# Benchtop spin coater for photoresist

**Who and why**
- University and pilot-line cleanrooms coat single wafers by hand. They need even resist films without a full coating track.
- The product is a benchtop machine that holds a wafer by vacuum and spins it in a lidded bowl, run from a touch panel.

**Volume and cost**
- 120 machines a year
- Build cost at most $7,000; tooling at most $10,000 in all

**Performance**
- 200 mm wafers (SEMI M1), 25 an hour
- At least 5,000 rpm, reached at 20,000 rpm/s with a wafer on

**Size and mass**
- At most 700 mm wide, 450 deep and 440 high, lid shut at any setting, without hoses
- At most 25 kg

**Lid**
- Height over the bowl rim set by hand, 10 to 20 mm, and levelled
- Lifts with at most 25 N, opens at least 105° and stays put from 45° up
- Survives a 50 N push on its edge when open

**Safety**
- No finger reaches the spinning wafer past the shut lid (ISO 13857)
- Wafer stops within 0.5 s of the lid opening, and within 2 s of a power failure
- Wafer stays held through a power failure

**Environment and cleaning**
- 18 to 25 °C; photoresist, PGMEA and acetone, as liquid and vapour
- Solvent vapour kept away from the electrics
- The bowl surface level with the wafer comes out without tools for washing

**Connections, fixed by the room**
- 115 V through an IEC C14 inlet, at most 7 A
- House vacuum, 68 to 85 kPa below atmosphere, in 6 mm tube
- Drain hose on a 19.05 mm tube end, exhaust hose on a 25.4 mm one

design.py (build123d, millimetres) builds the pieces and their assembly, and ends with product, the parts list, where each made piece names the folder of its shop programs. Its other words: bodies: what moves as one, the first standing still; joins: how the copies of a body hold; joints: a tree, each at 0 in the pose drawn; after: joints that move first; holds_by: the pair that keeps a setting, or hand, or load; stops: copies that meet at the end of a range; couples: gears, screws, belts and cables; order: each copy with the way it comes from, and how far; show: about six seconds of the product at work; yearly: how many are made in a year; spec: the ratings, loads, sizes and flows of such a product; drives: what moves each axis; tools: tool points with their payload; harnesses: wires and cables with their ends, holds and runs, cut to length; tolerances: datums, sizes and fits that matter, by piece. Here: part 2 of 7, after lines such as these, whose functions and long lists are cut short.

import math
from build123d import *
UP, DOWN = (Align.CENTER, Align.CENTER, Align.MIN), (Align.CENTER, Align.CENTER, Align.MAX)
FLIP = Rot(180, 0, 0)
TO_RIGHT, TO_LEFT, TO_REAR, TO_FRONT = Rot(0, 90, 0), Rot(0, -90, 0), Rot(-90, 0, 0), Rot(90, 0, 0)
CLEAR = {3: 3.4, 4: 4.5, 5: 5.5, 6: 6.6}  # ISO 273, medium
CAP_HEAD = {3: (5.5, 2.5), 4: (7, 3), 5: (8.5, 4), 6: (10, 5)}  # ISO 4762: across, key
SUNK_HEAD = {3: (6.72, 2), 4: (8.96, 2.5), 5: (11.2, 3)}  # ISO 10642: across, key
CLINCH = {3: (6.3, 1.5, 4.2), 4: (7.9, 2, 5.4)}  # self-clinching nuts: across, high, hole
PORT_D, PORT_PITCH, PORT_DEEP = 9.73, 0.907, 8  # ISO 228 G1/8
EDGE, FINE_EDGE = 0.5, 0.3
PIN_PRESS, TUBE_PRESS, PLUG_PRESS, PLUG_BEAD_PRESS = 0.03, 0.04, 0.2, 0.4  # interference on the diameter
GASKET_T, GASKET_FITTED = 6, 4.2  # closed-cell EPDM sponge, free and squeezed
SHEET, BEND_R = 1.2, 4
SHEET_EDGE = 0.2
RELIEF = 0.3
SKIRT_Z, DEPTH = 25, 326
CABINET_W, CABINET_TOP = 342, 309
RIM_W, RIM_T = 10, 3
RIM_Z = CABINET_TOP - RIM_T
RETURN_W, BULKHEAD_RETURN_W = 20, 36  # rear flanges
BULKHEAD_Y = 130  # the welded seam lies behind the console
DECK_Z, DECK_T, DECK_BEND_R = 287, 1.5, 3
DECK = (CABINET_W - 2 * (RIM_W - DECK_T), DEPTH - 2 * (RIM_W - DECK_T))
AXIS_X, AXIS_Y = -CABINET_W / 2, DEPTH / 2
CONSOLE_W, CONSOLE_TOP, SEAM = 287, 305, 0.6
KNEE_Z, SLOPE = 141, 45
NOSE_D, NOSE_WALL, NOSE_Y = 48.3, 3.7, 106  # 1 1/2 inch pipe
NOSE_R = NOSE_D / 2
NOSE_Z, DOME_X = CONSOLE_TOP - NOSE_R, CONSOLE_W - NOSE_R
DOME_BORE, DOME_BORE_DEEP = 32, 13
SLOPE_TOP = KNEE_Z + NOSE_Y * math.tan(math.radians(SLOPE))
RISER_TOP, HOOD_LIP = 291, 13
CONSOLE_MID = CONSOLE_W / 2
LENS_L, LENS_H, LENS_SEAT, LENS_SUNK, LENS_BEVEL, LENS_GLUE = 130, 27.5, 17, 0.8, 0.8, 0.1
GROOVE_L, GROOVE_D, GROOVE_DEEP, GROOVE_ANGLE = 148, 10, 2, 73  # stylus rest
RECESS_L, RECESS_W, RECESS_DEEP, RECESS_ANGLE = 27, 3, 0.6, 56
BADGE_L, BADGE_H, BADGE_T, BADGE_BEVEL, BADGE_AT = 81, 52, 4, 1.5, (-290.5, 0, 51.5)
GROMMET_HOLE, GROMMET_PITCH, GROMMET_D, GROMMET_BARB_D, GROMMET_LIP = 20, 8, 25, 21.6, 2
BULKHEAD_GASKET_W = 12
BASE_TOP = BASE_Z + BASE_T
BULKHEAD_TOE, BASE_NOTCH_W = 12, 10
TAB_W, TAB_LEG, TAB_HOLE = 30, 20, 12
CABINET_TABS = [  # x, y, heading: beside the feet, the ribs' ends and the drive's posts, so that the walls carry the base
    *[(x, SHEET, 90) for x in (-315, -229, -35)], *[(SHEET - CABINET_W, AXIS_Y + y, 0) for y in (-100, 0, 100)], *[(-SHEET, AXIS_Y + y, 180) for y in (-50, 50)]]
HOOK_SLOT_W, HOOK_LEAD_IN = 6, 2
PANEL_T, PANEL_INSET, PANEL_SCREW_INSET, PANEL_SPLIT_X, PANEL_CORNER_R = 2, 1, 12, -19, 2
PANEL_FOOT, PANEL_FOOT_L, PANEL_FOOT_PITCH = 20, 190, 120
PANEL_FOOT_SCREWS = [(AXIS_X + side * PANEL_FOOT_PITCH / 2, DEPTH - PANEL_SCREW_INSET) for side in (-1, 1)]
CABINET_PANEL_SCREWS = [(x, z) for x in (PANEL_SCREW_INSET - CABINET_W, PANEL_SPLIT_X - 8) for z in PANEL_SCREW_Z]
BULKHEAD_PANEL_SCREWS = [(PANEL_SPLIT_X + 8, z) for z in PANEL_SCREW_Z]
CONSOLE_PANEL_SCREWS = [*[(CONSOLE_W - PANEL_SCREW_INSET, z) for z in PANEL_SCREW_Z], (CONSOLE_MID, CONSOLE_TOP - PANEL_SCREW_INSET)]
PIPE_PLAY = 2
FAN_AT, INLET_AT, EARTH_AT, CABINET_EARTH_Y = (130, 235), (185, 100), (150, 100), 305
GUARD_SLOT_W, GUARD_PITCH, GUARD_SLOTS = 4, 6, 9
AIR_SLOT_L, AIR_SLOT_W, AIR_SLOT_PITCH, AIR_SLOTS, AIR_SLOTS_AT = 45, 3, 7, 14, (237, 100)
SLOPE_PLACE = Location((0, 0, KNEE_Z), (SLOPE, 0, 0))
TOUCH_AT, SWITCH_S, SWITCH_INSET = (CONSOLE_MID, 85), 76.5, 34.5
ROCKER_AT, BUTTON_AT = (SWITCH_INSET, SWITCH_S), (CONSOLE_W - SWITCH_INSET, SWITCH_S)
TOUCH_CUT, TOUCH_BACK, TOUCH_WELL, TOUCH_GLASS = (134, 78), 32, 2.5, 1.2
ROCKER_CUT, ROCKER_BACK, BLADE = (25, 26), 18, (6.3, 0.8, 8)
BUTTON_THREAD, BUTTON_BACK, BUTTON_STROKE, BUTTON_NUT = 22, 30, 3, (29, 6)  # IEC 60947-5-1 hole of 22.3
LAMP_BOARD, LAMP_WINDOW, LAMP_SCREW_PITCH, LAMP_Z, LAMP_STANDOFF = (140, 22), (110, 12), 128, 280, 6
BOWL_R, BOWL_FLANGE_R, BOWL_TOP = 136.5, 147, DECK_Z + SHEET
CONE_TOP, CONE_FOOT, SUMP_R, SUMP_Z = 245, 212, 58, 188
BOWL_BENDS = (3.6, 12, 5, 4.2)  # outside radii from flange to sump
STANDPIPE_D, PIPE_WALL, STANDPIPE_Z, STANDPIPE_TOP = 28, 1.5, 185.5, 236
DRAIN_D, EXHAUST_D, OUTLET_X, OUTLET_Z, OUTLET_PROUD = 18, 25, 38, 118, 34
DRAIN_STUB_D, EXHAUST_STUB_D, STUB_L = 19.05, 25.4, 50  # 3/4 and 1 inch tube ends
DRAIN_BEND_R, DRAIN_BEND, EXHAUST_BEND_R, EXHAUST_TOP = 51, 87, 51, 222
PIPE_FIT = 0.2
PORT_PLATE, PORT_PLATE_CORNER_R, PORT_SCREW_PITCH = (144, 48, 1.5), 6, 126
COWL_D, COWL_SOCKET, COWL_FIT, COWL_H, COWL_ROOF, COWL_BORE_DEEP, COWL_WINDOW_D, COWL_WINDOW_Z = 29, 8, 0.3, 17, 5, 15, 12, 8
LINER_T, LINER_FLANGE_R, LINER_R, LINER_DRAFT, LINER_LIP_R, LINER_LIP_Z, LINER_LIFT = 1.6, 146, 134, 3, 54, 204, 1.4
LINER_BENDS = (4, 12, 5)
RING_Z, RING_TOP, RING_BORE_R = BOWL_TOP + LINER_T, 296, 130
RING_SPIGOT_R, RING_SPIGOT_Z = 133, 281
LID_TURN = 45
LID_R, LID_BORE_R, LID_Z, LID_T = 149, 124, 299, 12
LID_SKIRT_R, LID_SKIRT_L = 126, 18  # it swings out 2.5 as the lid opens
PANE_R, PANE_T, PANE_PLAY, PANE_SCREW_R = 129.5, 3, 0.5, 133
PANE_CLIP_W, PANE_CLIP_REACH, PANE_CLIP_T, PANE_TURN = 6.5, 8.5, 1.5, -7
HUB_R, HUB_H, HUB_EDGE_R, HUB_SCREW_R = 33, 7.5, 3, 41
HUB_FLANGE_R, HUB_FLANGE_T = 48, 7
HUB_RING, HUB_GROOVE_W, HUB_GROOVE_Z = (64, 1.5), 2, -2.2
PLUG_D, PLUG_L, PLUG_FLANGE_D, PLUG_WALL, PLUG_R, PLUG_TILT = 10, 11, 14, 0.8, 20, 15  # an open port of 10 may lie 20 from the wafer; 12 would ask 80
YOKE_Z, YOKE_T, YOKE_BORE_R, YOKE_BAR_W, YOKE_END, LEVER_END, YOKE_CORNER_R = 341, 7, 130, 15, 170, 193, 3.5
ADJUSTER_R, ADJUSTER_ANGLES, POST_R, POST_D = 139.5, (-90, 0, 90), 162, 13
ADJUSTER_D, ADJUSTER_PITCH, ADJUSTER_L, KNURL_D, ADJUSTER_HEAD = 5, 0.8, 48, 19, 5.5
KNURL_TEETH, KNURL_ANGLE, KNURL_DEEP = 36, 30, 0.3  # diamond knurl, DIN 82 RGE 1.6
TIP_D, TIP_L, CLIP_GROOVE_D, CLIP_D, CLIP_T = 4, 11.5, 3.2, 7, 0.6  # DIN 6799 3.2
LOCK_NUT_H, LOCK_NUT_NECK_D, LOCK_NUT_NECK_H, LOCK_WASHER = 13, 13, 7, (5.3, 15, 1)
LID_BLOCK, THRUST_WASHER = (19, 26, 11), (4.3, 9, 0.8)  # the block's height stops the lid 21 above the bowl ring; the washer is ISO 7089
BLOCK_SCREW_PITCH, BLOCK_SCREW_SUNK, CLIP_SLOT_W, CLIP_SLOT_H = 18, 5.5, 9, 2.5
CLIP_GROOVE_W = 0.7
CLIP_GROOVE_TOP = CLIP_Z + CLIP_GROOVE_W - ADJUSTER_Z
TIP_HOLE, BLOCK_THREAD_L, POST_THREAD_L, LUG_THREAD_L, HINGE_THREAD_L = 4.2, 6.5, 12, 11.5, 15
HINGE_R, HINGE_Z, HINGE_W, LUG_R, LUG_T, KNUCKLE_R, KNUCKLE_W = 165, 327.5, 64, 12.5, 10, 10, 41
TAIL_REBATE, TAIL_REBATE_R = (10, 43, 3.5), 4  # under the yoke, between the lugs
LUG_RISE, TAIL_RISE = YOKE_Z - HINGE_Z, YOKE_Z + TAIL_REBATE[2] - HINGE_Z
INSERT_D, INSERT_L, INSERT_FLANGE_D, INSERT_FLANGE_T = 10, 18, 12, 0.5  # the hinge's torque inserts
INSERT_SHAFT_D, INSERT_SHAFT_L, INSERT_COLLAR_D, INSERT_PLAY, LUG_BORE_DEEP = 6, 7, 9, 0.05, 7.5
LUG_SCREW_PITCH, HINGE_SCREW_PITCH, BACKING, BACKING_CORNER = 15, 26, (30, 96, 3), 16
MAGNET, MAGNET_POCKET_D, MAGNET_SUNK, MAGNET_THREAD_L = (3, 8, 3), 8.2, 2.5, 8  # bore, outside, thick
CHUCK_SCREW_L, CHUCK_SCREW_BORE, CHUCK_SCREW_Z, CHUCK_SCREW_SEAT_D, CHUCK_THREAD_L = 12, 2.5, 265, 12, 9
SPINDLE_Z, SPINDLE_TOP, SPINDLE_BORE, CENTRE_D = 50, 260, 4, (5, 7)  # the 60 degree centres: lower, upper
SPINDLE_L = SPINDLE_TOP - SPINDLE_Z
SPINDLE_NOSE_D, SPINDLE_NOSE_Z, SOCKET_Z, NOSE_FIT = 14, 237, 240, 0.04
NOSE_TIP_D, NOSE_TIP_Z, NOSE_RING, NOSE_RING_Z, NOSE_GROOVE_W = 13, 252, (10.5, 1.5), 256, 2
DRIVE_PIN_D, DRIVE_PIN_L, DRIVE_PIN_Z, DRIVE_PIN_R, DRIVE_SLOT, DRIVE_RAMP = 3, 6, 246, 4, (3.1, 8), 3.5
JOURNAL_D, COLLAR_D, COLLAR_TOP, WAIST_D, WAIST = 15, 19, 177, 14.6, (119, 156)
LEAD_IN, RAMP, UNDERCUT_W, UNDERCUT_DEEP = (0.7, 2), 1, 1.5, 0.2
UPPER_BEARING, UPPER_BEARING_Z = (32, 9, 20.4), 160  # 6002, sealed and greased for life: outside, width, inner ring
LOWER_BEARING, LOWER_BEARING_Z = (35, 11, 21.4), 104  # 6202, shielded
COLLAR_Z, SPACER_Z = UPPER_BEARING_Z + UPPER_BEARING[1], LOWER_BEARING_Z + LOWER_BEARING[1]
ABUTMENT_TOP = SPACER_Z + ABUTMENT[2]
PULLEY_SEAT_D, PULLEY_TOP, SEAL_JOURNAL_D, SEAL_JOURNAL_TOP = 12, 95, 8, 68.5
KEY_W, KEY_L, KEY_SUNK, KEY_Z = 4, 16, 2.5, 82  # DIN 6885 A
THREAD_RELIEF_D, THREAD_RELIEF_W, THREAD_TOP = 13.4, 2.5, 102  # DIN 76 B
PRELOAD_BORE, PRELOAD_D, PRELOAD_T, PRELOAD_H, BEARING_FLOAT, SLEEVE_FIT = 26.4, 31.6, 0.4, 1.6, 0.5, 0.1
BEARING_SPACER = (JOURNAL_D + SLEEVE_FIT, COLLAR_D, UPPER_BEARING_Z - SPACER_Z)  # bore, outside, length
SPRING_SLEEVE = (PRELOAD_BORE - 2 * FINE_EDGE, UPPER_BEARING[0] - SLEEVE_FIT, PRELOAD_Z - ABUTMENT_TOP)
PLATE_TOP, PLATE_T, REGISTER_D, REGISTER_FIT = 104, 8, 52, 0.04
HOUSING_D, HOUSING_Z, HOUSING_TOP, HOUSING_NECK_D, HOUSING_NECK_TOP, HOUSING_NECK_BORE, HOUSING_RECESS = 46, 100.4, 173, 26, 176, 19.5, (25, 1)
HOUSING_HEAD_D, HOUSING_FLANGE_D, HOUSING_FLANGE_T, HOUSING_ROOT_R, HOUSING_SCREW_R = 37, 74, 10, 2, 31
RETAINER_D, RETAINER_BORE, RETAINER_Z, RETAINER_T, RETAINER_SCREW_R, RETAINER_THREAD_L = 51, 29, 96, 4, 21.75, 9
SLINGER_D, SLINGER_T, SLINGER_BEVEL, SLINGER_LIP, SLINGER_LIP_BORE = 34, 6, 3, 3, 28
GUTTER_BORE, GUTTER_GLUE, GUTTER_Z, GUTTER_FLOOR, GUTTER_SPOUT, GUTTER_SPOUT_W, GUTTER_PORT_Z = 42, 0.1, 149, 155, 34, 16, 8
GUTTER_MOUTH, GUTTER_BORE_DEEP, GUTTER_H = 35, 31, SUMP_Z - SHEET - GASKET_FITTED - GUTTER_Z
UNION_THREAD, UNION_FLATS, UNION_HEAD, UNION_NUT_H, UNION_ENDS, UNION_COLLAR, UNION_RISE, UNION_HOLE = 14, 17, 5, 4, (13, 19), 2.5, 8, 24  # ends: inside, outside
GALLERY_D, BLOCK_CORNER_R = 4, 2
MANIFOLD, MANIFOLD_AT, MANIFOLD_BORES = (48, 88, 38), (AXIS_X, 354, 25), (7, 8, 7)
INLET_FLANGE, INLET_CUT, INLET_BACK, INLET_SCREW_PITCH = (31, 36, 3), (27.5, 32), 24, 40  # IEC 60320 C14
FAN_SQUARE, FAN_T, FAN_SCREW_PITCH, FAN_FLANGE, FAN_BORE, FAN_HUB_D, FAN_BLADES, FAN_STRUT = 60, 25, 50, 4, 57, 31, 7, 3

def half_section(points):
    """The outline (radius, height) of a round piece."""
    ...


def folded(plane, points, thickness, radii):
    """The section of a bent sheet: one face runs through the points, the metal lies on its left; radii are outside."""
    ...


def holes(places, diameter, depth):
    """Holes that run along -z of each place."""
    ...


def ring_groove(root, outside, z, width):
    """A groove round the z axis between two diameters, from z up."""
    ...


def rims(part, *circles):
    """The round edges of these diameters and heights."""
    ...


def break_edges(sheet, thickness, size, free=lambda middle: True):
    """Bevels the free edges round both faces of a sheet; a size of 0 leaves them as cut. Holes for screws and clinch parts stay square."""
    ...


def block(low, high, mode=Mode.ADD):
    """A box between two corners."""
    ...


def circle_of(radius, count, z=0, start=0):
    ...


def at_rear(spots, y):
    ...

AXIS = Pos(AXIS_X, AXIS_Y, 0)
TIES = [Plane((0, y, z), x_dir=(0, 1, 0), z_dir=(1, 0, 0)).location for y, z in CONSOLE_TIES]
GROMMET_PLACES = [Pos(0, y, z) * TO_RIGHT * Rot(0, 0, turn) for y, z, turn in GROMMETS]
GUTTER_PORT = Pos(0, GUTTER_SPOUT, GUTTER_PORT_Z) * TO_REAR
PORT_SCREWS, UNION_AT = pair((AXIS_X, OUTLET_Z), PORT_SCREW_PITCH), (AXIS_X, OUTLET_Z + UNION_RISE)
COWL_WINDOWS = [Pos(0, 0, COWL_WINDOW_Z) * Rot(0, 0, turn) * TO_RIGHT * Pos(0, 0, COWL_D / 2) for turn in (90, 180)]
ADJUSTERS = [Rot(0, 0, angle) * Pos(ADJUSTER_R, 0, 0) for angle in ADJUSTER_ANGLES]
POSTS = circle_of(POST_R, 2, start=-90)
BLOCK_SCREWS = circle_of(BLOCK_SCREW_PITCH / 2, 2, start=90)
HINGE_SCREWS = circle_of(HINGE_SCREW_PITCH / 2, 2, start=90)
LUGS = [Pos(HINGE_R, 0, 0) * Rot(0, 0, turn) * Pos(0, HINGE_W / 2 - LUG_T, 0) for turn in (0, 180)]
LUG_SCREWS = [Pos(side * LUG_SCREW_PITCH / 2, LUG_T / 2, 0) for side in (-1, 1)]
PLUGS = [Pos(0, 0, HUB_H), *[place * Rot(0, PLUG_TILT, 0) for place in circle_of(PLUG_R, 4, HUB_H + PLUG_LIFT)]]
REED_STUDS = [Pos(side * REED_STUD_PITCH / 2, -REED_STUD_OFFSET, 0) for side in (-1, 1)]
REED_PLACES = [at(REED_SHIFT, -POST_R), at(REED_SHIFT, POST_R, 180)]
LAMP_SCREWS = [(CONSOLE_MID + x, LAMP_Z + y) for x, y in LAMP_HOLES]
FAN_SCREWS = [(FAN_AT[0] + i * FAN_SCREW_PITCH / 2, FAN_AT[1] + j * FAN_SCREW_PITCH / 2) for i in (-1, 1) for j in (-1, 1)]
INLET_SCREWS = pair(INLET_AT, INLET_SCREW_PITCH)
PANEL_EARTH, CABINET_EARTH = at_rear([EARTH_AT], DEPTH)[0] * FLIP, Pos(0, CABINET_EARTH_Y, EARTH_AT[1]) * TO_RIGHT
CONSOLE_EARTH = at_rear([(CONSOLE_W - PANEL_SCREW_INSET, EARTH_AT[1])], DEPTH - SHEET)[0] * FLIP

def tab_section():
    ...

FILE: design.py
def make_console_hook():
    """Drops behind the head of a shoulder screw as the console is lowered, so that no tool has to reach the front."""
    with BuildPart() as hook:
        extrude(tab_section(), TAB_W / 2, both=True)
        with BuildSketch():
            SlotCenterPoint((TAB_HOLE, -TAB_W / 2), (TAB_HOLE, HOOK_LEAD_IN / 2), HOOK_SLOT_W)
            with Locations((TAB_HOLE, -TAB_W / 2)):
                RegularPolygon(HOOK_SLOT_W / 2 + HOOK_LEAD_IN, 4)
        extrude(amount=DECK_T, mode=Mode.SUBTRACT)
    return hook.part


def cabinet_sheet(plan, edge):
    with BuildPart() as wall:
        extrude(folded(Plane.XY, plan, SHEET, [BEND_R] * (len(plan) - 2)), RIM_Z - SKIRT_Z)
        block((-SHEET, BULKHEAD_TOE, 0), (0, DEPTH - BULKHEAD_TOE, BASE_TOP + GASKET_FITTED - SKIRT_Z), Mode.SUBTRACT)  # base and gasket pass under the bulkhead
        holes([Pos(0, 0, -SKIRT_Z) * place for place in GROMMET_PLACES], GROMMET_HOLE, SHEET)
        holes([Pos(0, 0, -SKIRT_Z) * tie * Pos(TAB_HOLE, 0, 0) for tie in TIES], CLINCH[4][2], SHEET)
        holes([Pos(0, 0, -SKIRT_Z) * CABINET_EARTH], 4, SHEET)
        holes(at_rear([(x, z - SKIRT_Z) for x, z in CABINET_PANEL_SCREWS + BULKHEAD_PANEL_SCREWS], DEPTH), CLINCH[4][2], SHEET)
        break_edges(wall, SHEET, edge, lambda middle: middle.Z < SHEET or middle.Y > DEPTH - BEND_R and middle.Z < RIM_Z - SKIRT_Z - SHEET)  # skirt and rear flange
    return wall.part


def make_cabinet_wall(edge=SHEET_EDGE):
    return cabinet_sheet([(RETURN_W - CABINET_W, DEPTH), (-CABINET_W, DEPTH), (-CABINET_W, 0), (0, 0), (0, BULKHEAD_Y)], edge)


def make_bulkhead(edge=SHEET_EDGE):
    return cabinet_sheet([(0, BULKHEAD_Y), (0, DEPTH), (-BULKHEAD_RETURN_W, DEPTH)], edge)


def make_bulkhead_gasket():
    """Stuck to the base under the bulkhead's edge, and notched round its two tabs."""
    with BuildPart() as gasket:
        with BuildSketch():
            Rectangle(BULKHEAD_GASKET_W, DEPTH - 2 * BULKHEAD_TOE)
            with Locations(*[(0, y - AXIS_Y) for _, y, _ in CABINET_TABS[-2:]]):
                Rectangle(BULKHEAD_GASKET_W, TAB_W, align=(Align.MAX, Align.CENTER), mode=Mode.SUBTRACT)
        extrude(amount=GASKET_T)
    return gasket.part


def make_cabinet_rim():
    with BuildPart() as rim:
        with BuildSketch():
            RectangleRounded(CABINET_W, DEPTH, BEND_R)
            Rectangle(CABINET_W - 2 * RIM_W, DEPTH - 2 * RIM_W, mode=Mode.SUBTRACT)
        extrude(amount=RIM_T)
        chamfer(rim.faces().sort_by(Axis.Z)[-1].inner_wires()[0].edges(), FINE_EDGE)
        for plane, across in ((Plane.XZ, CABINET_W), (Plane.YZ, DEPTH)):  # the outer edges are rounded over
            with BuildSketch(plane):
                SlotOverall(across, 2 * RIM_T)
            extrude(amount=CABINET_W, both=True, mode=Mode.INTERSECT)
    return rim.part


def make_deck():
    """The floor of a tray that is welded tight all round, and keeps spills until they are wiped up."""
    with BuildPart() as deck:
        with BuildSketch():
            RectangleRounded(*DECK, DECK_BEND_R)
        extrude(amount=-DECK_T)
        holes([(0, 0)], 2 * (BOWL_R + BOWL_BENDS[0]), DECK_T)
        holes([Rot(0, 0, LID_TURN) * Pos(HINGE_R, 0, 0) * screw for screw in HINGE_SCREWS], CLEAR[5], DECK_T)
        holes([Rot(0, 0, LID_TURN) * reed * stud for reed in REED_PLACES for stud in REED_STUDS], 3, DECK_T)
    return deck.part


def make_deck_wall():
    """Half the tray's wall, bent round its corners, which so need no relief."""
    half_w, half_d = DECK[0] / 2, DECK[1] / 2
    with BuildPart() as wall:
        extrude(folded(Plane.XY, [(0, -half_d), (half_w, -half_d), (half_w, half_d), (0, half_d)], DECK_T, [DECK_BEND_R] * 2), RIM_Z - DECK_Z)
    return wall.part


def make_badge():
    with BuildPart() as badge:
        with BuildSketch():
            Ellipse(BADGE_L / 2, BADGE_H / 2)
        extrude(amount=BADGE_T)
        chamfer(badge.edges().group_by(Axis.Z)[-1], BADGE_BEVEL)
    return badge.part


def make_console_shell(edge=SHEET_EDGE):
    """One blank: the side carries the rolled top and the front; the slope's edge is welded to the side."""
    top, knee, slope_top, nose, riser = [z - SKIRT_Z for z in (CONSOLE_TOP, KNEE_Z, SLOPE_TOP, NOSE_Z, RISER_TOP)]
    upright = knee - BEND_R * math.tan(math.radians(90 - SLOPE) / 2)
    inside, rear = CONSOLE_W - SHEET, DEPTH - BEND_R
    hood = [(CONSOLE_W, 0), (CONSOLE_W, top), (SEAM, top), (SEAM, top - HOOD_LIP)]
    front = [(NOSE_Y, riser), (NOSE_Y, slope_top), (0, knee), (0, 0)]
    lip, roll, leg = SEAM + BEND_R + SHEET, DOME_X - SHEET, 2 * BEND_R

    def free(middle):
        """Skirt, rear, the side toward the cabinet, and the cheek with the outer lips of its seam, whose bevels make a vee for the weld."""
        outside = middle.Y < NOSE_Y + RELIEF and middle.Z > knee + middle.Y * math.tan(math.radians(SLOPE)) - SHEET
        cheek = outside and middle.X > inside - RELIEF and knee + BEND_R < middle.Z < nose
        return middle.Z < SHEET or middle.Y > rear or middle.X < SEAM + 2 * SHEET and middle.Z < top - HOOD_LIP + SHEET or cheek

    with BuildPart() as shell:
        extrude(folded(Plane.YZ.offset(SEAM), front, SHEET, [BEND_R] * 2), inside - SEAM - RELIEF / 2)
        block((CONSOLE_W - BEND_R, 0, 0), (CONSOLE_W, BEND_R, upright), Mode.SUBTRACT)
        block((DOME_X, NOSE_Y, nose), (CONSOLE_W, NOSE_Y + SHEET, top), Mode.SUBTRACT)
        extrude(folded(Plane.XY, [(CONSOLE_W - leg, 0), (CONSOLE_W, 0), (CONSOLE_W, leg)], SHEET, [BEND_R]), upright - RELIEF)
        with BuildSketch(Plane.YZ.offset(inside)):  # the cheek beside the slope
            tip = BEND_R / 2
            Polygon((BEND_R, 0), (NOSE_Y, 0), (NOSE_Y, slope_top), (tip, knee + tip * math.tan(math.radians(SLOPE))), (tip, upright), (BEND_R, upright), align=None)
        extrude(amount=SHEET)
        extrude(folded(Plane.XZ.offset(-DEPTH), hood, SHEET, [NOSE_R, BEND_R]), DEPTH - NOSE_Y)
        block((lip - SHEET, rear, top - SHEET), (DOME_X, DEPTH, top), Mode.SUBTRACT)  # rear flanges, with their reliefs
        block((inside, rear, 0), (CONSOLE_W, DEPTH, nose), Mode.SUBTRACT)
        extrude(folded(Plane.YZ.offset(lip), [(DEPTH, top - RETURN_W), (DEPTH, top), (DEPTH - leg, top)], SHEET, [BEND_R]), roll - lip)
        extrude(folded(Plane.XY, [(CONSOLE_W, DEPTH - leg), (CONSOLE_W, DEPTH), (CONSOLE_W - RETURN_W, DEPTH)], SHEET, [BEND_R]), nose - SHEET)
        with BuildSketch(Plane(Pos(0, 0, -SKIRT_Z) * SLOPE_PLACE)):
            with Locations(TOUCH_AT):
                Rectangle(*TOUCH_CUT)
            with Locations(ROCKER_AT):
                Rectangle(*ROCKER_CUT)
            with Locations(BUTTON_AT):
                Circle((BUTTON_THREAD + RELIEF) / 2)
        extrude(amount=2 * SHEET, both=True, mode=Mode.SUBTRACT)
        with BuildSketch(Plane.XZ.offset(-NOSE_Y)), Locations((CONSOLE_MID, LAMP_Z - SKIRT_Z)):
            SlotOverall(*LAMP_WINDOW)
        extrude(amount=-SHEET, mode=Mode.SUBTRACT)
        holes(at_rear([(x, z - SKIRT_Z) for x, z in LAMP_SCREWS], NOSE_Y + SHEET), CLINCH[3][2], SHEET)
        holes(at_rear([(x, z - SKIRT_Z) for x, z in CONSOLE_PANEL_SCREWS], DEPTH), CLINCH[4][2], SHEET)
        holes([Pos(0, 0, -SKIRT_Z) * CONSOLE_EARTH], 4, SHEET)
        break_edges(shell, SHEET, edge, free)
    return shell.part


def recess_outline():
    with BuildSketch() as outline:
        RectangleRounded(RECESS_L, RECESS_W, RECESS_W / 3)
    return outline.sketch

def make_nose_tube():
    """Half a pipe along x, with its origin behind the middle of the lens."""
    with BuildPart() as nose:
        with BuildSketch(Plane.YZ.offset(SEAM - CONSOLE_MID)):
            Circle(NOSE_R)
        extrude(amount=DOME_X - SEAM)
        split(bisect_by=Plane.XZ)
        with BuildSketch(Plane.XZ.offset(LENS_SEAT)):
            Ellipse(LENS_L / 2, LENS_H / 2)
        extrude(amount=NOSE_R, mode=Mode.SUBTRACT)
        chamfer(nose.edges().filter_by(GeomType.BSPLINE), LENS_BEVEL)
        Cylinder(NOSE_R - NOSE_WALL, 2 * CONSOLE_W, rotation=(0, 90, 0), mode=Mode.SUBTRACT)
        groove = Plane(Rot(90 - GROOVE_ANGLE, 0, 0) * Pos(0, 0, NOSE_R + GROOVE_D / 2 - GROOVE_DEEP) * TO_FRONT)
        with BuildSketch(groove):
            SlotCenterToCenter(GROOVE_L, GROOVE_D)
            split(bisect_by=Plane.XZ, keep=Keep.BOTTOM)
        revolve(axis=Axis(groove.origin, (1, 0, 0)), mode=Mode.SUBTRACT)
        with BuildSketch(Plane(Rot(90 - RECESS_ANGLE, 0, 0) * Pos(0, 0, NOSE_R - RECESS_DEEP))):
            add(recess_outline())
        extrude(amount=2 * RECESS_DEEP, mode=Mode.SUBTRACT)
    return nose.part


def make_nose_dome():
    with BuildPart() as dome:
        with BuildSketch():
            Circle(NOSE_R)
            Rectangle(NOSE_D, NOSE_D, align=(Align.MIN, Align.MIN), mode=Mode.INTERSECT)
        revolve(axis=Axis.X)
        split(bisect_by=Plane.XZ)
        holes([TO_REAR], DOME_BORE, DOME_BORE_DEEP)  # thins the edges for welding
    return dome.part


def make_lens():
    with BuildPart() as lens:
        with BuildSketch():
            Ellipse(LENS_L / 2 - LENS_GLUE, LENS_H / 2 - LENS_GLUE)
        extrude(amount=NOSE_R)
        with Locations((0, 0, -LENS_SEAT)):
            Cylinder(NOSE_R - LENS_SUNK, 2 * LENS_L, rotation=(0, 90, 0), mode=Mode.INTERSECT)
    return lens.part


def outlet_path(top, radius, bend):
    """An outlet pipe's centre line in y and z, from its mouth: start, middle and end of the bend, and the end that takes the stub."""
    drop, turn = top - OUTLET_Z - radius, math.radians(bend)
    arc = [(radius * (1 - math.cos(a)), -drop - radius * math.sin(a)) for a in (0, turn / 2, turn)]
    reach = DEPTH + OUTLET_PROUD - STUB_L - AXIS_Y
    return [*arc, (reach, arc[2][1] - (reach - arc[2][0]) * math.tan(math.pi / 2 - turn))]


DRAIN_PATH, EXHAUST_PATH = outlet_path(SUMP_Z, DRAIN_BEND_R, DRAIN_BEND), outlet_path(EXHAUST_TOP, EXHAUST_BEND_R, 90)
DRAIN_STUB_PLACE = AXIS * Pos(OUTLET_X, 0, SUMP_Z) * Pos(0, *DRAIN_PATH[-1]) * Rot(DRAIN_BEND - 180, 0, 0)
EXHAUST_STUB_PLACE = AXIS * Pos(-OUTLET_X, 0, EXHAUST_TOP) * Pos(0, *EXHAUST_PATH[-1]) * TO_REAR
DRAIN_PORT_Z = Plane.XZ.offset(PORT_PLATE[2] / 2 - DEPTH).intersect(DRAIN_STUB_PLACE.z_axis).Z
PORTS = [((AXIS_X + OUTLET_X, round(DRAIN_PORT_Z, 2)), DRAIN_STUB_D), ((AXIS_X - OUTLET_X, OUTLET_Z), EXHAUST_STUB_D)]


def make_port_plate():
    """Welded round both stubs and screwed to the rear panel, which so takes the pull of the hoses off the bowl."""
    with BuildPart() as plate:
        with BuildSketch(Plane.XZ):
            RectangleRounded(*PORT_PLATE[:2], PORT_PLATE_CORNER_R)
            for (x, z), stub in PORTS:
                with Locations((x - AXIS_X, z - OUTLET_Z)):
                    Circle((stub + PIPE_FIT) / 2, mode=Mode.SUBTRACT)
            with Locations((0, UNION_RISE)):
                Circle((UNION_THREAD + RELIEF) / 2, mode=Mode.SUBTRACT)
            with GridLocations(PORT_SCREW_PITCH, 0, 2, 1):
                Circle(CLINCH[4][2] / 2, mode=Mode.SUBTRACT)
        extrude(amount=PORT_PLATE[2])
    return plate.part


def make_cabinet_rear_panel(edge=FINE_EDGE):
    """Its foot is screwed under the base and stiffens the rear edge; the manifold reaches out through the notch."""
    left, right, high = BEND_R - CABINET_W, PANEL_SPLIT_X - EDGE, RIM_Z - SKIRT_Z
    foot = [(-PANEL_FOOT, 0), (PANEL_T, 0), (PANEL_T, high)]
    with BuildPart() as panel:
        block((left, 0, 0), (right, PANEL_T, high))
        fillet(panel.edges().filter_by(Axis.Y), PANEL_CORNER_R)
        with Locations((AXIS_X, PANEL_T / 2)):  # bend reliefs
            Box(PANEL_FOOT_L + 2 * PANEL_T, PANEL_T, BEND_R + PANEL_T, align=UP, mode=Mode.SUBTRACT)
        extrude(folded(Plane.YZ.offset(AXIS_X), foot, PANEL_T, [BEND_R]), PANEL_FOOT_L / 2, both=True)
        holes([(x, y - DEPTH, PANEL_T) for x, y in PANEL_FOOT_SCREWS], CLEAR[5], PANEL_T)
        with Locations((MANIFOLD_AT[0], 0)):
            Box(MANIFOLD[0] + 2 * PIPE_PLAY, 2 * PANEL_FOOT, MANIFOLD_AT[2] + MANIFOLD[2] + PIPE_PLAY - SKIRT_Z, align=UP, mode=Mode.SUBTRACT)
        cuts = [([*CABINET_PANEL_SCREWS, *PORT_SCREWS], CLEAR[5]), ([UNION_AT], UNION_HOLE), *[([spot], stub + 2 * PIPE_PLAY) for spot, stub in PORTS]]
        for spots, diameter in cuts:
            holes(at_rear([(x, z - SKIRT_Z) for x, z in spots], PANEL_T), diameter, PANEL_T)
        break_edges(panel, PANEL_T, edge)
    return panel.part


def make_console_rear_panel(edge=FINE_EDGE):
    left, right, top = PANEL_SPLIT_X + EDGE, CONSOLE_W - PANEL_INSET, CONSOLE_TOP - PANEL_INSET
    with BuildPart() as panel:
        with BuildSketch(Plane.XZ.shift_origin((0, 0, -SKIRT_Z))) as flat:
            Polygon((left, SKIRT_Z), (right, SKIRT_Z), (right, top), (left, top), align=None)
            fillet(flat.vertices().sort_by_distance((right, top))[1:], PANEL_CORNER_R)
            fillet(flat.vertices().sort_by_distance((right, top))[0], NOSE_R - PANEL_INSET)
            for spots, diameter in ((BULKHEAD_PANEL_SCREWS + CONSOLE_PANEL_SCREWS, CLEAR[5]), (FAN_SCREWS, CLEAR[4]), (INLET_SCREWS, CLINCH[3][2]), ([EARTH_AT], 4)):
                with Locations(*spots):
                    Circle(diameter / 2, mode=Mode.SUBTRACT)
            with Locations(INLET_AT):
                RectangleRounded(*INLET_CUT, 2, mode=Mode.SUBTRACT)
            with Locations(AIR_SLOTS_AT), GridLocations(0, AIR_SLOT_PITCH, 1, AIR_SLOTS):  # the air's way out
                SlotOverall(AIR_SLOT_L, AIR_SLOT_W, mode=Mode.SUBTRACT)
            for k in range(GUARD_SLOTS):  # the fan's guard
                across = (k - (GUARD_SLOTS - 1) / 2) * GUARD_PITCH
                with Locations((FAN_AT[0], FAN_AT[1] + across)):
                    SlotOverall(round(2 * math.sqrt(FAN_BORE**2 / 4 - across**2)), GUARD_SLOT_W, mode=Mode.SUBTRACT)
        extrude(amount=-PANEL_T)
        break_edges(panel, PANEL_T, edge)
    return panel.part


# Bowl


def bowl_section():
    inside = [(BOWL_FLANGE_R, BOWL_TOP), (BOWL_R, BOWL_TOP), (BOWL_R, CONE_TOP), (SUMP_R, CONE_FOOT), (SUMP_R, SUMP_Z), ((STANDPIPE_D + PIPE_FIT) / 2, SUMP_Z)]
    return folded(Plane.XZ, [(r, z - SUMP_Z) for r, z in inside], SHEET, BOWL_BENDS)


def make_bowl():
    with BuildPart() as bowl:
        revolve(bowl_section(), Axis.Z)
        holes([(OUTLET_X, 0)], DRAIN_D, SHEET)
        holes([(-OUTLET_X, 0)], EXHAUST_D, SHEET)
    return bowl.part


def make_standpipe():
    return make_sleeve(STANDPIPE_D - 2 * PIPE_WALL, STANDPIPE_D, STANDPIPE_TOP - STANDPIPE_Z)


def make_outlet_pipe(diameter, path):
    with BuildPart() as pipe:
        with BuildLine(Plane.YZ):
            Line((0, 0), path[0])
            ThreePointArc(*path[:3])
            Line(*path[2:])
        with BuildSketch():
            Circle(diameter / 2)
            Circle(diameter / 2 - PIPE_WALL, mode=Mode.SUBTRACT)
        sweep()
    return pipe.part


def make_drain_pipe():
    return make_outlet_pipe(DRAIN_D, DRAIN_PATH)


def make_exhaust_pipe():
    return make_outlet_pipe(EXHAUST_D, EXHAUST_PATH)


def make_stub(diameter, pipe):
    with BuildPart() as stub:
        Cylinder(diameter / 2, STUB_L, align=UP)
        chamfer(stub.edges().group_by(Axis.Z)[-1], EDGE)
        holes([(0, 0, STUB_L)], pipe - 2 * PIPE_WALL, STUB_L)
    return stub.part


def make_drain_stub():
    return make_stub(DRAIN_STUB_D, DRAIN_D)


def make_exhaust_stub():
    return make_stub(EXHAUST_STUB_D, EXHAUST_D)


def make_exhaust_cowl():
    """Slips over the exhaust pipe, whose end is the origin: vapour enters at the sides, and drips run off the roof to the drain."""
    with BuildPart() as cowl:
        revolve(half_section([(0, -COWL_SOCKET), (COWL_D / 2, -COWL_SOCKET), (COWL_D / 2, COWL_H), (0, COWL_H + COWL_ROOF)]), Axis.Z)
        holes([(0, 0)], EXHAUST_D + COWL_FIT, COWL_SOCKET)
        holes([(0, 0, COWL_BORE_DEEP)], EXHAUST_D - 2 * PIPE_WALL, COWL_BORE_DEEP)
        chamfer(rims(cowl, (EXHAUST_D + COWL_FIT, -COWL_SOCKET)), EDGE)
        holes(COWL_WINDOWS, COWL_WINDOW_D, COWL_D)
    return cowl.part


def liner_section():
    lean = math.tan(math.radians(LINER_DRAFT))
    inside = [(LINER_FLANGE_R, RING_Z), (LINER_R, RING_Z), (LINER_R - (RING_Z - CONE_TOP) * lean, CONE_TOP + LINER_LIFT),
              (LINER_LIP_R, CONE_FOOT + LINER_LIFT), (LINER_LIP_R - (CONE_FOOT - LINER_LIP_Z) * lean, LINER_LIP_Z)]
    return folded(Plane.XZ, [(r, z - RING_Z) for r, z in inside], LINER_T, LINER_BENDS)


def make_liner():
    with BuildPart() as liner:
        revolve(liner_section(), Axis.Z)
    return liner.part


def make_bowl_ring():
    """Weighs the liner down; the lid's skirt dips into its bore."""
    top, foot = RING_TOP - RING_Z, RING_SPIGOT_Z - RING_Z
    with BuildPart() as ring:
        revolve(half_section([(LID_R, 0), (LID_R, top), (RING_BORE_R, top), (RING_BORE_R, foot), (RING_SPIGOT_R, foot), (RING_SPIGOT_R, 0)]), Axis.Z)
        chamfer(ring.edges().filter_by(GeomType.CIRCLE).group_by(Axis.Z)[-1], EDGE)
        chamfer(rims(ring, (2 * LID_R, 0), (2 * RING_SPIGOT_R, foot), (2 * RING_BORE_R, foot)), FINE_EDGE)
    return ring.part


# Lid


def make_lid_ring():
    """Its skirt turns spray back and bars the air gap to fingers: with the lid at its highest the slot is at most 7 wide and 36 from the wafer, where ISO 13857 asks 20."""
    with BuildPart() as ring:
        Cylinder(LID_R, LID_T, align=UP)
        Cylinder(LID_SKIRT_R, LID_SKIRT_L, align=DOWN)
        holes([(0, 0, LID_T)], 2 * LID_BORE_R, LID_T + LID_SKIRT_L)
        chamfer(rims(ring, (2 * LID_R, 0), (2 * LID_R, LID_T), (2 * LID_SKIRT_R, -LID_SKIRT_L), (2 * LID_BORE_R, -LID_SKIRT_L)), EDGE)
        holes([(0, 0, LID_T)], 2 * (PANE_R + PANE_PLAY), PANE_T)
        chamfer(rims(ring, (2 * (PANE_R + PANE_PLAY), LID_T), (2 * LID_BORE_R, LID_T - PANE_T)), FINE_EDGE)
        holes(circle_of(PANE_SCREW_R, 4, LID_T, 45), 3, LID_T - PANE_T)
        screws = [adjuster * screw * FLIP for adjuster in ADJUSTERS for screw in BLOCK_SCREWS]
        holes(screws, CLEAR[3], LID_T)
        holes(screws, CAP_HEAD[3][0] + 1, BLOCK_SCREW_SUNK)
    return ring.part


def make_lid_pane():
    """Polycarbonate, which stops a bursting wafer; against solvent, the sheet comes hard-coated on both faces and takes clear FEP film, and its cut edges are annealed and sealed."""
    with BuildPart() as pane:
        Cylinder(PANE_R, PANE_T, align=DOWN)
        holes([(0, 0)], 2 * HUB_R + PANE_PLAY, PANE_T)
        chamfer(rims(pane, (2 * HUB_R + PANE_PLAY, -PANE_T)), EDGE)  # leads the hub's O-ring in
        holes(circle_of(HUB_SCREW_R, 4, start=45), CLEAR[3], PANE_T)
    return pane.part


def make_pane_clip():
    """Reaches along -x over the pane's edge, and leaves the pane free to swell."""
    with BuildPart() as clip:
        with BuildSketch() as outline:
            Circle(PANE_CLIP_W / 2)
            Rectangle(PANE_CLIP_REACH, PANE_CLIP_W, align=(Align.MAX, Align.CENTER))
            fillet(outline.vertices().group_by(Axis.X)[0], 2 * EDGE)
            Circle(CLEAR[3] / 2, mode=Mode.SUBTRACT)
        extrude(amount=PANE_CLIP_T)
    return clip.part


def make_hub():
    """Five dispense ports; the outer four aim at the wafer's middle. An O-ring keeps drips out of the joint with the pane."""
    with BuildPart() as hub:
        with Locations((0, 0, -PANE_T)):
            Cylinder(HUB_R, PANE_T + HUB_H, align=UP)
            fillet(hub.edges().group_by(Axis.Z)[-1], HUB_EDGE_R)
            Cylinder(HUB_FLANGE_R, HUB_FLANGE_T, align=DOWN)
        ring_groove(HUB_RING[0], 2 * HUB_R, HUB_GROOVE_Z, HUB_GROOVE_W)
        holes(circle_of(HUB_SCREW_R, 4, -PANE_T, 45), 3, HUB_FLANGE_T)
        holes(PLUGS, PLUG_D, 2 * (HUB_H + HUB_FLANGE_T))
    return hub.part


def make_lid_block():
    with BuildPart() as lid_block:
        Box(*LID_BLOCK, align=UP)
        holes([(0, 0, LID_BLOCK[2])], TIP_HOLE, LID_BLOCK[2])
        with BuildSketch():  # the clip slides in from the lid's middle
            SlotCenterPoint((-LID_BLOCK[0] / 2, 0), (0, 0), CLIP_SLOT_W)
        extrude(amount=CLIP_SLOT_H, mode=Mode.SUBTRACT)
        holes([screw * FLIP for screw in BLOCK_SCREWS], 3, BLOCK_THREAD_L)
    return lid_block.part


def tail_rebate():
    with BuildSketch() as outline, Locations((HINGE_R + LUG_R, 0)):
        RectangleRounded(2 * TAIL_REBATE[0], TAIL_REBATE[1], TAIL_REBATE_R)
    return outline.sketch


def yoke_plan():
    with BuildSketch() as plan:
        Circle(LID_R)
        Rectangle(2 * LID_R, 4 * LID_R, align=(Align.MIN, Align.CENTER), mode=Mode.INTERSECT)
        Rectangle(HINGE_R + LUG_R, HINGE_W, align=(Align.MIN, Align.CENTER))
        with Locations((0, -LEVER_END)):
            Rectangle(YOKE_BAR_W, LEVER_END + YOKE_END, align=(Align.CENTER, Align.MIN))
        Circle(YOKE_BORE_R, mode=Mode.SUBTRACT)
        fillet([corner for corner in plan.vertices() if corner.X < HINGE_R and abs(corner.Y) > 1], YOKE_CORNER_R)
    return plan.sketch


def make_yoke():
    with BuildPart() as yoke:
        extrude(yoke_plan(), YOKE_T)
        chamfer(yoke.edges().filter_by(Plane.XY), FINE_EDGE)
        with Locations((HINGE_R, 0)):  # the lugs' seats stay square, so that the joint closes flush
            Box(2 * LUG_R, HINGE_W, FINE_EDGE, align=UP)
        extrude(tail_rebate(), TAIL_REBATE[2], mode=Mode.SUBTRACT)
        holes([place * Pos(0, 0, YOKE_T) for place in ADJUSTERS], ADJUSTER_D, YOKE_T)
        with Locations(*[place * Pos(0, 0, YOKE_T) for place in POSTS + [lug * screw for lug in LUGS for screw in LUG_SCREWS]]):
            CounterSinkHole(CLEAR[4] / 2, SUNK_HEAD[4][0] / 2, counter_sink_angle=90)
    return yoke.part


def make_hinge_lug():
    """The origin is the mouth of the blind seat for a torque insert's knurled shaft."""
    with BuildPart() as lug:
        with BuildSketch(Plane.XZ):
            Circle(LUG_R)
            Rectangle(2 * LUG_R, LUG_RISE, align=(Align.CENTER, Align.MIN))
        extrude(amount=-LUG_T)
        holes([TO_FRONT], INSERT_SHAFT_D, LUG_BORE_DEEP)
        holes([screw * Pos(0, 0, LUG_RISE) for screw in LUG_SCREWS], 4, LUG_THREAD_L)
    return lug.part


def make_hinge_block():
    high = HINGE_Z - DECK_Z
    with BuildPart() as knuckle:
        with BuildSketch(Plane.XZ):
            Rectangle(2 * KNUCKLE_R, high, align=(Align.CENTER, Align.MIN))
            with Locations((0, high)):
                Circle(KNUCKLE_R)
                Circle(INSERT_D / 2, mode=Mode.SUBTRACT)
        extrude(amount=KNUCKLE_W / 2, both=True)
        holes([screw * FLIP for screw in HINGE_SCREWS], 5, HINGE_THREAD_L)
    return knuckle.part


def make_hinge_backing():
    """Welded across the deck's corner, it leads a push on the open lid into the bowl and the deck's sides."""
    with BuildPart() as backing:
        with BuildSketch() as outline:
            Rectangle(*BACKING[:2])
            chamfer(outline.vertices().group_by(Axis.X)[-1], BACKING_CORNER)
            fillet(outline.vertices(), BACKING[2])
        extrude(amount=-BACKING[2])
        holes(HINGE_SCREWS, CLEAR[5], BACKING[2])
    return backing.part


def make_rest_post():
    high, pocket = YOKE_Z - DECK_Z, MAGNET_SUNK + MAGNET[2]
    with BuildPart() as post:
        Cylinder(POST_D / 2, high, align=UP)
        chamfer(post.edges().group_by(Axis.Z)[0], EDGE)
        holes([(0, 0, high)], 4, POST_THREAD_L)
        holes([FLIP], MAGNET_POCKET_D, pocket)
        holes([FLIP], 3, pocket + MAGNET_THREAD_L)
    return post.part


def knurled_head(z, high):
    """A bevelled disc with two crossing sets of V grooves."""
    with BuildPart() as head:
        Cylinder(KNURL_D / 2, high)
        chamfer(head.edges().filter_by(GeomType.CIRCLE), 2 * EDGE)
        for hand in (-1, 1):
            with Locations(*[place * Rot(hand * KNURL_ANGLE, 0, -45) for place in circle_of(KNURL_D / 2 - KNURL_DEEP, KNURL_TEETH)]):
                Box(2 * KNURL_DEEP, 2 * KNURL_DEEP, high, align=(Align.MIN, Align.MIN, Align.CENTER), mode=Mode.SUBTRACT)
    return Pos(0, 0, z + high / 2) * head.part


def make_adjuster():
    """A knurled M5 thumb screw; the origin is the shoulder above its captive tip."""
    with BuildPart() as screw:
        add(knurled_head(ADJUSTER_L, ADJUSTER_HEAD))
        Cylinder(ADJUSTER_D / 2, ADJUSTER_L, align=UP)
        Cylinder(TIP_D / 2, TIP_L, align=DOWN)
        with BuildSketch(Plane.XY.offset(CLIP_GROOVE_TOP)):
            Circle(TIP_D)
            Circle(CLIP_GROOVE_D / 2, mode=Mode.SUBTRACT)
        extrude(amount=-CLIP_GROOVE_W, mode=Mode.SUBTRACT)
    return screw.part


def make_lock_nut():
    with BuildPart() as nut:
        add(knurled_head(LOCK_NUT_NECK_H, LOCK_NUT_H - LOCK_NUT_NECK_H))
        Cylinder(LOCK_NUT_NECK_D / 2, LOCK_NUT_NECK_H, align=UP)
        holes([(0, 0, LOCK_NUT_H)], ADJUSTER_D, LOCK_NUT_H)
    return nut.part


# Spindle and drive


SLINGER_SEAT_D, NOSE_SEAT_D, TIP_SEAT_D = JOURNAL_D + TUBE_PRESS, SPINDLE_NOSE_D - NOSE_FIT, NOSE_TIP_D - NOSE_FIT
SPINDLE_FOOT = [  # diameter and height, from the seal up to the collar
    (SEAL_JOURNAL_D - 2 * LEAD_IN[0], SPINDLE_Z), (SEAL_JOURNAL_D, SPINDLE_Z + LEAD_IN[1]), (SEAL_JOURNAL_D, SEAL_JOURNAL_TOP),
    (PULLEY_SEAT_D - 2 * EDGE, SEAL_JOURNAL_TOP), (PULLEY_SEAT_D, SEAL_JOURNAL_TOP + EDGE), (PULLEY_SEAT_D, PULLEY_TOP),
    (THREAD_RELIEF_D, PULLEY_TOP), (JOURNAL_D, PULLEY_TOP + (JOURNAL_D - THREAD_RELIEF_D) / 2), (JOURNAL_D, COLLAR_Z),
    (COLLAR_D - 2 * FINE_EDGE, COLLAR_Z), (COLLAR_D, COLLAR_Z + FINE_EDGE)]
SPINDLE_HEAD = [  # from the chuck down to the collar
    (TIP_SEAT_D - 2 * LEAD_IN[0], SPINDLE_TOP), (TIP_SEAT_D, SPINDLE_TOP - LEAD_IN[1]), (TIP_SEAT_D, NOSE_TIP_Z),
    (NOSE_SEAT_D, NOSE_TIP_Z - RAMP), (NOSE_SEAT_D, SPINDLE_NOSE_Z),
    (WAIST_D, SPINDLE_NOSE_Z), (WAIST_D, COLLAR_TOP + SLINGER_T + RAMP), (SLINGER_SEAT_D, COLLAR_TOP + SLINGER_T), (SLINGER_SEAT_D, COLLAR_TOP),
    (COLLAR_D - 2 * FINE_EDGE, COLLAR_TOP), (COLLAR_D, COLLAR_TOP - FINE_EDGE)]
SPINDLE_WAIST = [(2 * JOURNAL_D - WAIST_D, WAIST[0] - RAMP), (WAIST_D, WAIST[0] + RAMP), (WAIST_D, WAIST[1] - RAMP), (2 * JOURNAL_D - WAIST_D, WAIST[1] + RAMP)]
UNDERCUTS = [(SEAL_JOURNAL_D, SEAL_JOURNAL_TOP - UNDERCUT_W), (PULLEY_SEAT_D, PULLEY_TOP - UNDERCUT_W), (JOURNAL_D, COLLAR_Z - UNDERCUT_W), (JOURNAL_D, COLLAR_TOP),
             (SPINDLE_NOSE_D, SPINDLE_NOSE_Z), (NOSE_TIP_D, NOSE_TIP_Z)]
SPINDLE_GROOVES = [*[(diameter - 2 * UNDERCUT_DEEP, z, UNDERCUT_W) for diameter, z in UNDERCUTS],  # root, lower flank, width
                   (THREAD_RELIEF_D, THREAD_TOP, THREAD_RELIEF_W), (NOSE_RING[0], NOSE_RING_Z - NOSE_GROOVE_W / 2, NOSE_GROOVE_W)]


def make_spindle():
    """Hollow for the vacuum, and ground between centres; the origin is the hardened end that runs in the seal."""
    outline = [(0, SPINDLE_Z), *SPINDLE_FOOT, *reversed(SPINDLE_HEAD), (0, SPINDLE_TOP)]
    with BuildPart() as spindle:
        revolve(half_section([(d / 2, z - SPINDLE_Z) for d, z in outline]), Axis.Z)
        revolve(half_section([(d / 2, z - SPINDLE_Z) for d, z in SPINDLE_WAIST]), Axis.Z, mode=Mode.SUBTRACT)  # the upper bearing passes freely to its seat
        for root, z, width in SPINDLE_GROOVES:
            ring_groove(root, COLLAR_D, z - SPINDLE_Z, width)
        holes([(0, 0, SPINDLE_L)], 6, CHUCK_THREAD_L)
        for end, mouth in zip((FLIP, Pos(0, 0, SPINDLE_L)), CENTRE_D):
            with Locations(end):
                CounterSinkHole(SPINDLE_BORE / 2, mouth / 2, counter_sink_angle=60)
        holes([Pos(DRIVE_PIN_R + DRIVE_PIN_L, 0, DRIVE_PIN_Z - SPINDLE_Z) * TO_RIGHT], DRIVE_PIN_D - PIN_PRESS, DRIVE_PIN_L)
        with BuildSketch(Plane.YZ.offset(PULLEY_SEAT_D / 2 - KEY_SUNK)), Locations((0, KEY_Z - SPINDLE_Z)):
            SlotOverall(KEY_L, KEY_W, rotation=90)
        extrude(amount=KEY_W, mode=Mode.SUBTRACT)
    return spindle.part


def make_turned_sleeve(bore, diameter, length):
    with BuildPart() as sleeve:
        Cylinder(diameter / 2, length, align=UP)
        holes([(0, 0, length)], bore, length)
        chamfer(sleeve.edges().filter_by(GeomType.CIRCLE), FINE_EDGE)
    return sleeve.part


def make_bearing_spacer():
    """Carries the nut's clamping from the lower inner ring to the upper one."""
    return make_turned_sleeve(*BEARING_SPACER)


def make_spring_sleeve():
    """Stands on the lower bearing's abutment ring and carries the spring that preloads the upper one."""
    return make_turned_sleeve(*SPRING_SLEEVE)

def make_bearing_housing():
    """Spigot, both seats and the neck, a gap seal round the spindle's collar, are cut from below in one setting; the origin is the flange's seat."""
    foot, shoulder, lip, top, neck = [z - PLATE_TOP for z in (HOUSING_Z, ABUTMENT_TOP, COLLAR_Z + BEARING_FLOAT, HOUSING_TOP, HOUSING_NECK_TOP)]
    spigot, gutter_seat, floor = REGISTER_D - REGISTER_FIT, GUTTER_BORE - GUTTER_GLUE, GUTTER_FLOOR - PLATE_TOP
    with BuildPart() as housing:
        Cylinder(spigot / 2, -foot, align=DOWN)
        for diameter, high in ((HOUSING_FLANGE_D, HOUSING_FLANGE_T), (HOUSING_D, GUTTER_Z - PLATE_TOP), (gutter_seat, floor), (HOUSING_HEAD_D, top), (HOUSING_NECK_D, neck)):
            Cylinder(diameter / 2, high, align=UP)
        for diameter, end in ((LOWER_BEARING[0], shoulder), (UPPER_BEARING[0], lip), (HOUSING_RECESS[0], lip + HOUSING_RECESS[1]), (HOUSING_NECK_BORE, neck)):
            holes([(0, 0, end)], diameter, end - foot)
        fillet(rims(housing, (HOUSING_D, HOUSING_FLANGE_T)), HOUSING_ROOT_R)
        chamfer(rims(housing, (spigot, foot), (LOWER_BEARING[0], foot), (HOUSING_FLANGE_D, 0), (HOUSING_FLANGE_D, HOUSING_FLANGE_T), (gutter_seat, floor), (HOUSING_HEAD_D, top), (HOUSING_NECK_D, neck)), EDGE)
        chamfer(rims(housing, (UPPER_BEARING[0], shoulder)), FINE_EDGE)
        holes(circle_of(HOUSING_SCREW_R, 4, HOUSING_FLANGE_T, 45), CLEAR[5], HOUSING_FLANGE_T)
        holes([place * FLIP for place in circle_of(RETAINER_SCREW_R, 4, foot, 45)], 3, RETAINER_THREAD_L)
    return housing.part


def make_bearing_retainer():
    """Its spigot clamps the lower bearing's outer ring, so its flange stays clear of the housing."""
    high, spigot = LOWER_BEARING_Z - RETAINER_Z, LOWER_BEARING[0] - 2 * SLEEVE_FIT
    with BuildPart() as retainer:
        Cylinder(RETAINER_D / 2, RETAINER_T, align=UP)
        Cylinder(spigot / 2, high, align=UP)
        holes([(0, 0, high)], RETAINER_BORE, high)
        chamfer(rims(retainer, (RETAINER_D, 0), (RETAINER_D, RETAINER_T), (spigot, high), (RETAINER_BORE, 0), (RETAINER_BORE, high)), FINE_EDGE)
        holes(circle_of(RETAINER_SCREW_R, 4, RETAINER_T, 45), CLEAR[3], RETAINER_T)
    return retainer.part


def make_slinger():
    """Throws off what runs down the spindle; its lip hangs over the housing's neck."""
    with BuildPart() as slinger:
        with Locations((0, 0, SLINGER_T)):
            Cylinder(SLINGER_D / 2, SLINGER_T + SLINGER_LIP, align=DOWN)
        chamfer(rims(slinger, (SLINGER_D, SLINGER_T)), SLINGER_BEVEL)
        holes([(0, 0)], SLINGER_LIP_BORE, SLINGER_LIP)
        holes([(0, 0, SLINGER_T)], JOURNAL_D, SLINGER_T)
        chamfer(rims(slinger, (JOURNAL_D, 0)), EDGE)
    return slinger.part


def gutter_outline():
    """A ring whose tangents close in to the spout at +y."""
    corner = Vector(GUTTER_SPOUT_W / 2, GUTTER_SPOUT)
    touch = (corner.normalized() * HOUSING_D / 2).rotate(Axis.Z, -math.degrees(math.acos(HOUSING_D / 2 / corner.length)))
    with BuildSketch() as outline:
        with BuildLine():
            spout = Polyline(touch, corner, (-corner.X, corner.Y), (-touch.X, touch.Y))
            ThreePointArc(spout @ 1, (0, -HOUSING_D / 2), spout @ 0)
        make_face()
        fillet(outline.vertices().group_by(Axis.Y)[-1], BLOCK_CORNER_R)
    return outline.sketch


def make_drip_gutter():
    """Stands round the slinger, and with a gasket under the bowl shuts the standpipe off from motor and belt; its floor is a ledge of the housing far below the neck, and drains to the rear."""
    with BuildPart() as gutter:
        extrude(gutter_outline(), GUTTER_H)
        holes([FLIP], GUTTER_BORE, GUTTER_BORE_DEEP)
        holes([FLIP], GUTTER_MOUTH, GUTTER_H)
        chamfer(rims(gutter, (GUTTER_BORE, 0)), EDGE)
        holes([GUTTER_PORT], PORT_D, PORT_DEEP)
        holes([GUTTER_PORT], GALLERY_D, GUTTER_SPOUT)
    return gutter.part


def make_gutter_gasket():
    """Free, as cut; the bowl squeezes it by 30% onto the gutter's rim."""
    return make_sleeve(GUTTER_MOUTH, HOUSING_D, GASKET_T)


def drive_slot(ramp=0):
    """Runs out to both sides, so that the chuck stays in balance."""
    with BuildSketch() as slot:
        SlotCenterToCenter(2 * (DRIVE_PIN_R + DRIVE_PIN_L), DRIVE_SLOT[0] + 2 * ramp)
    return slot.sketch
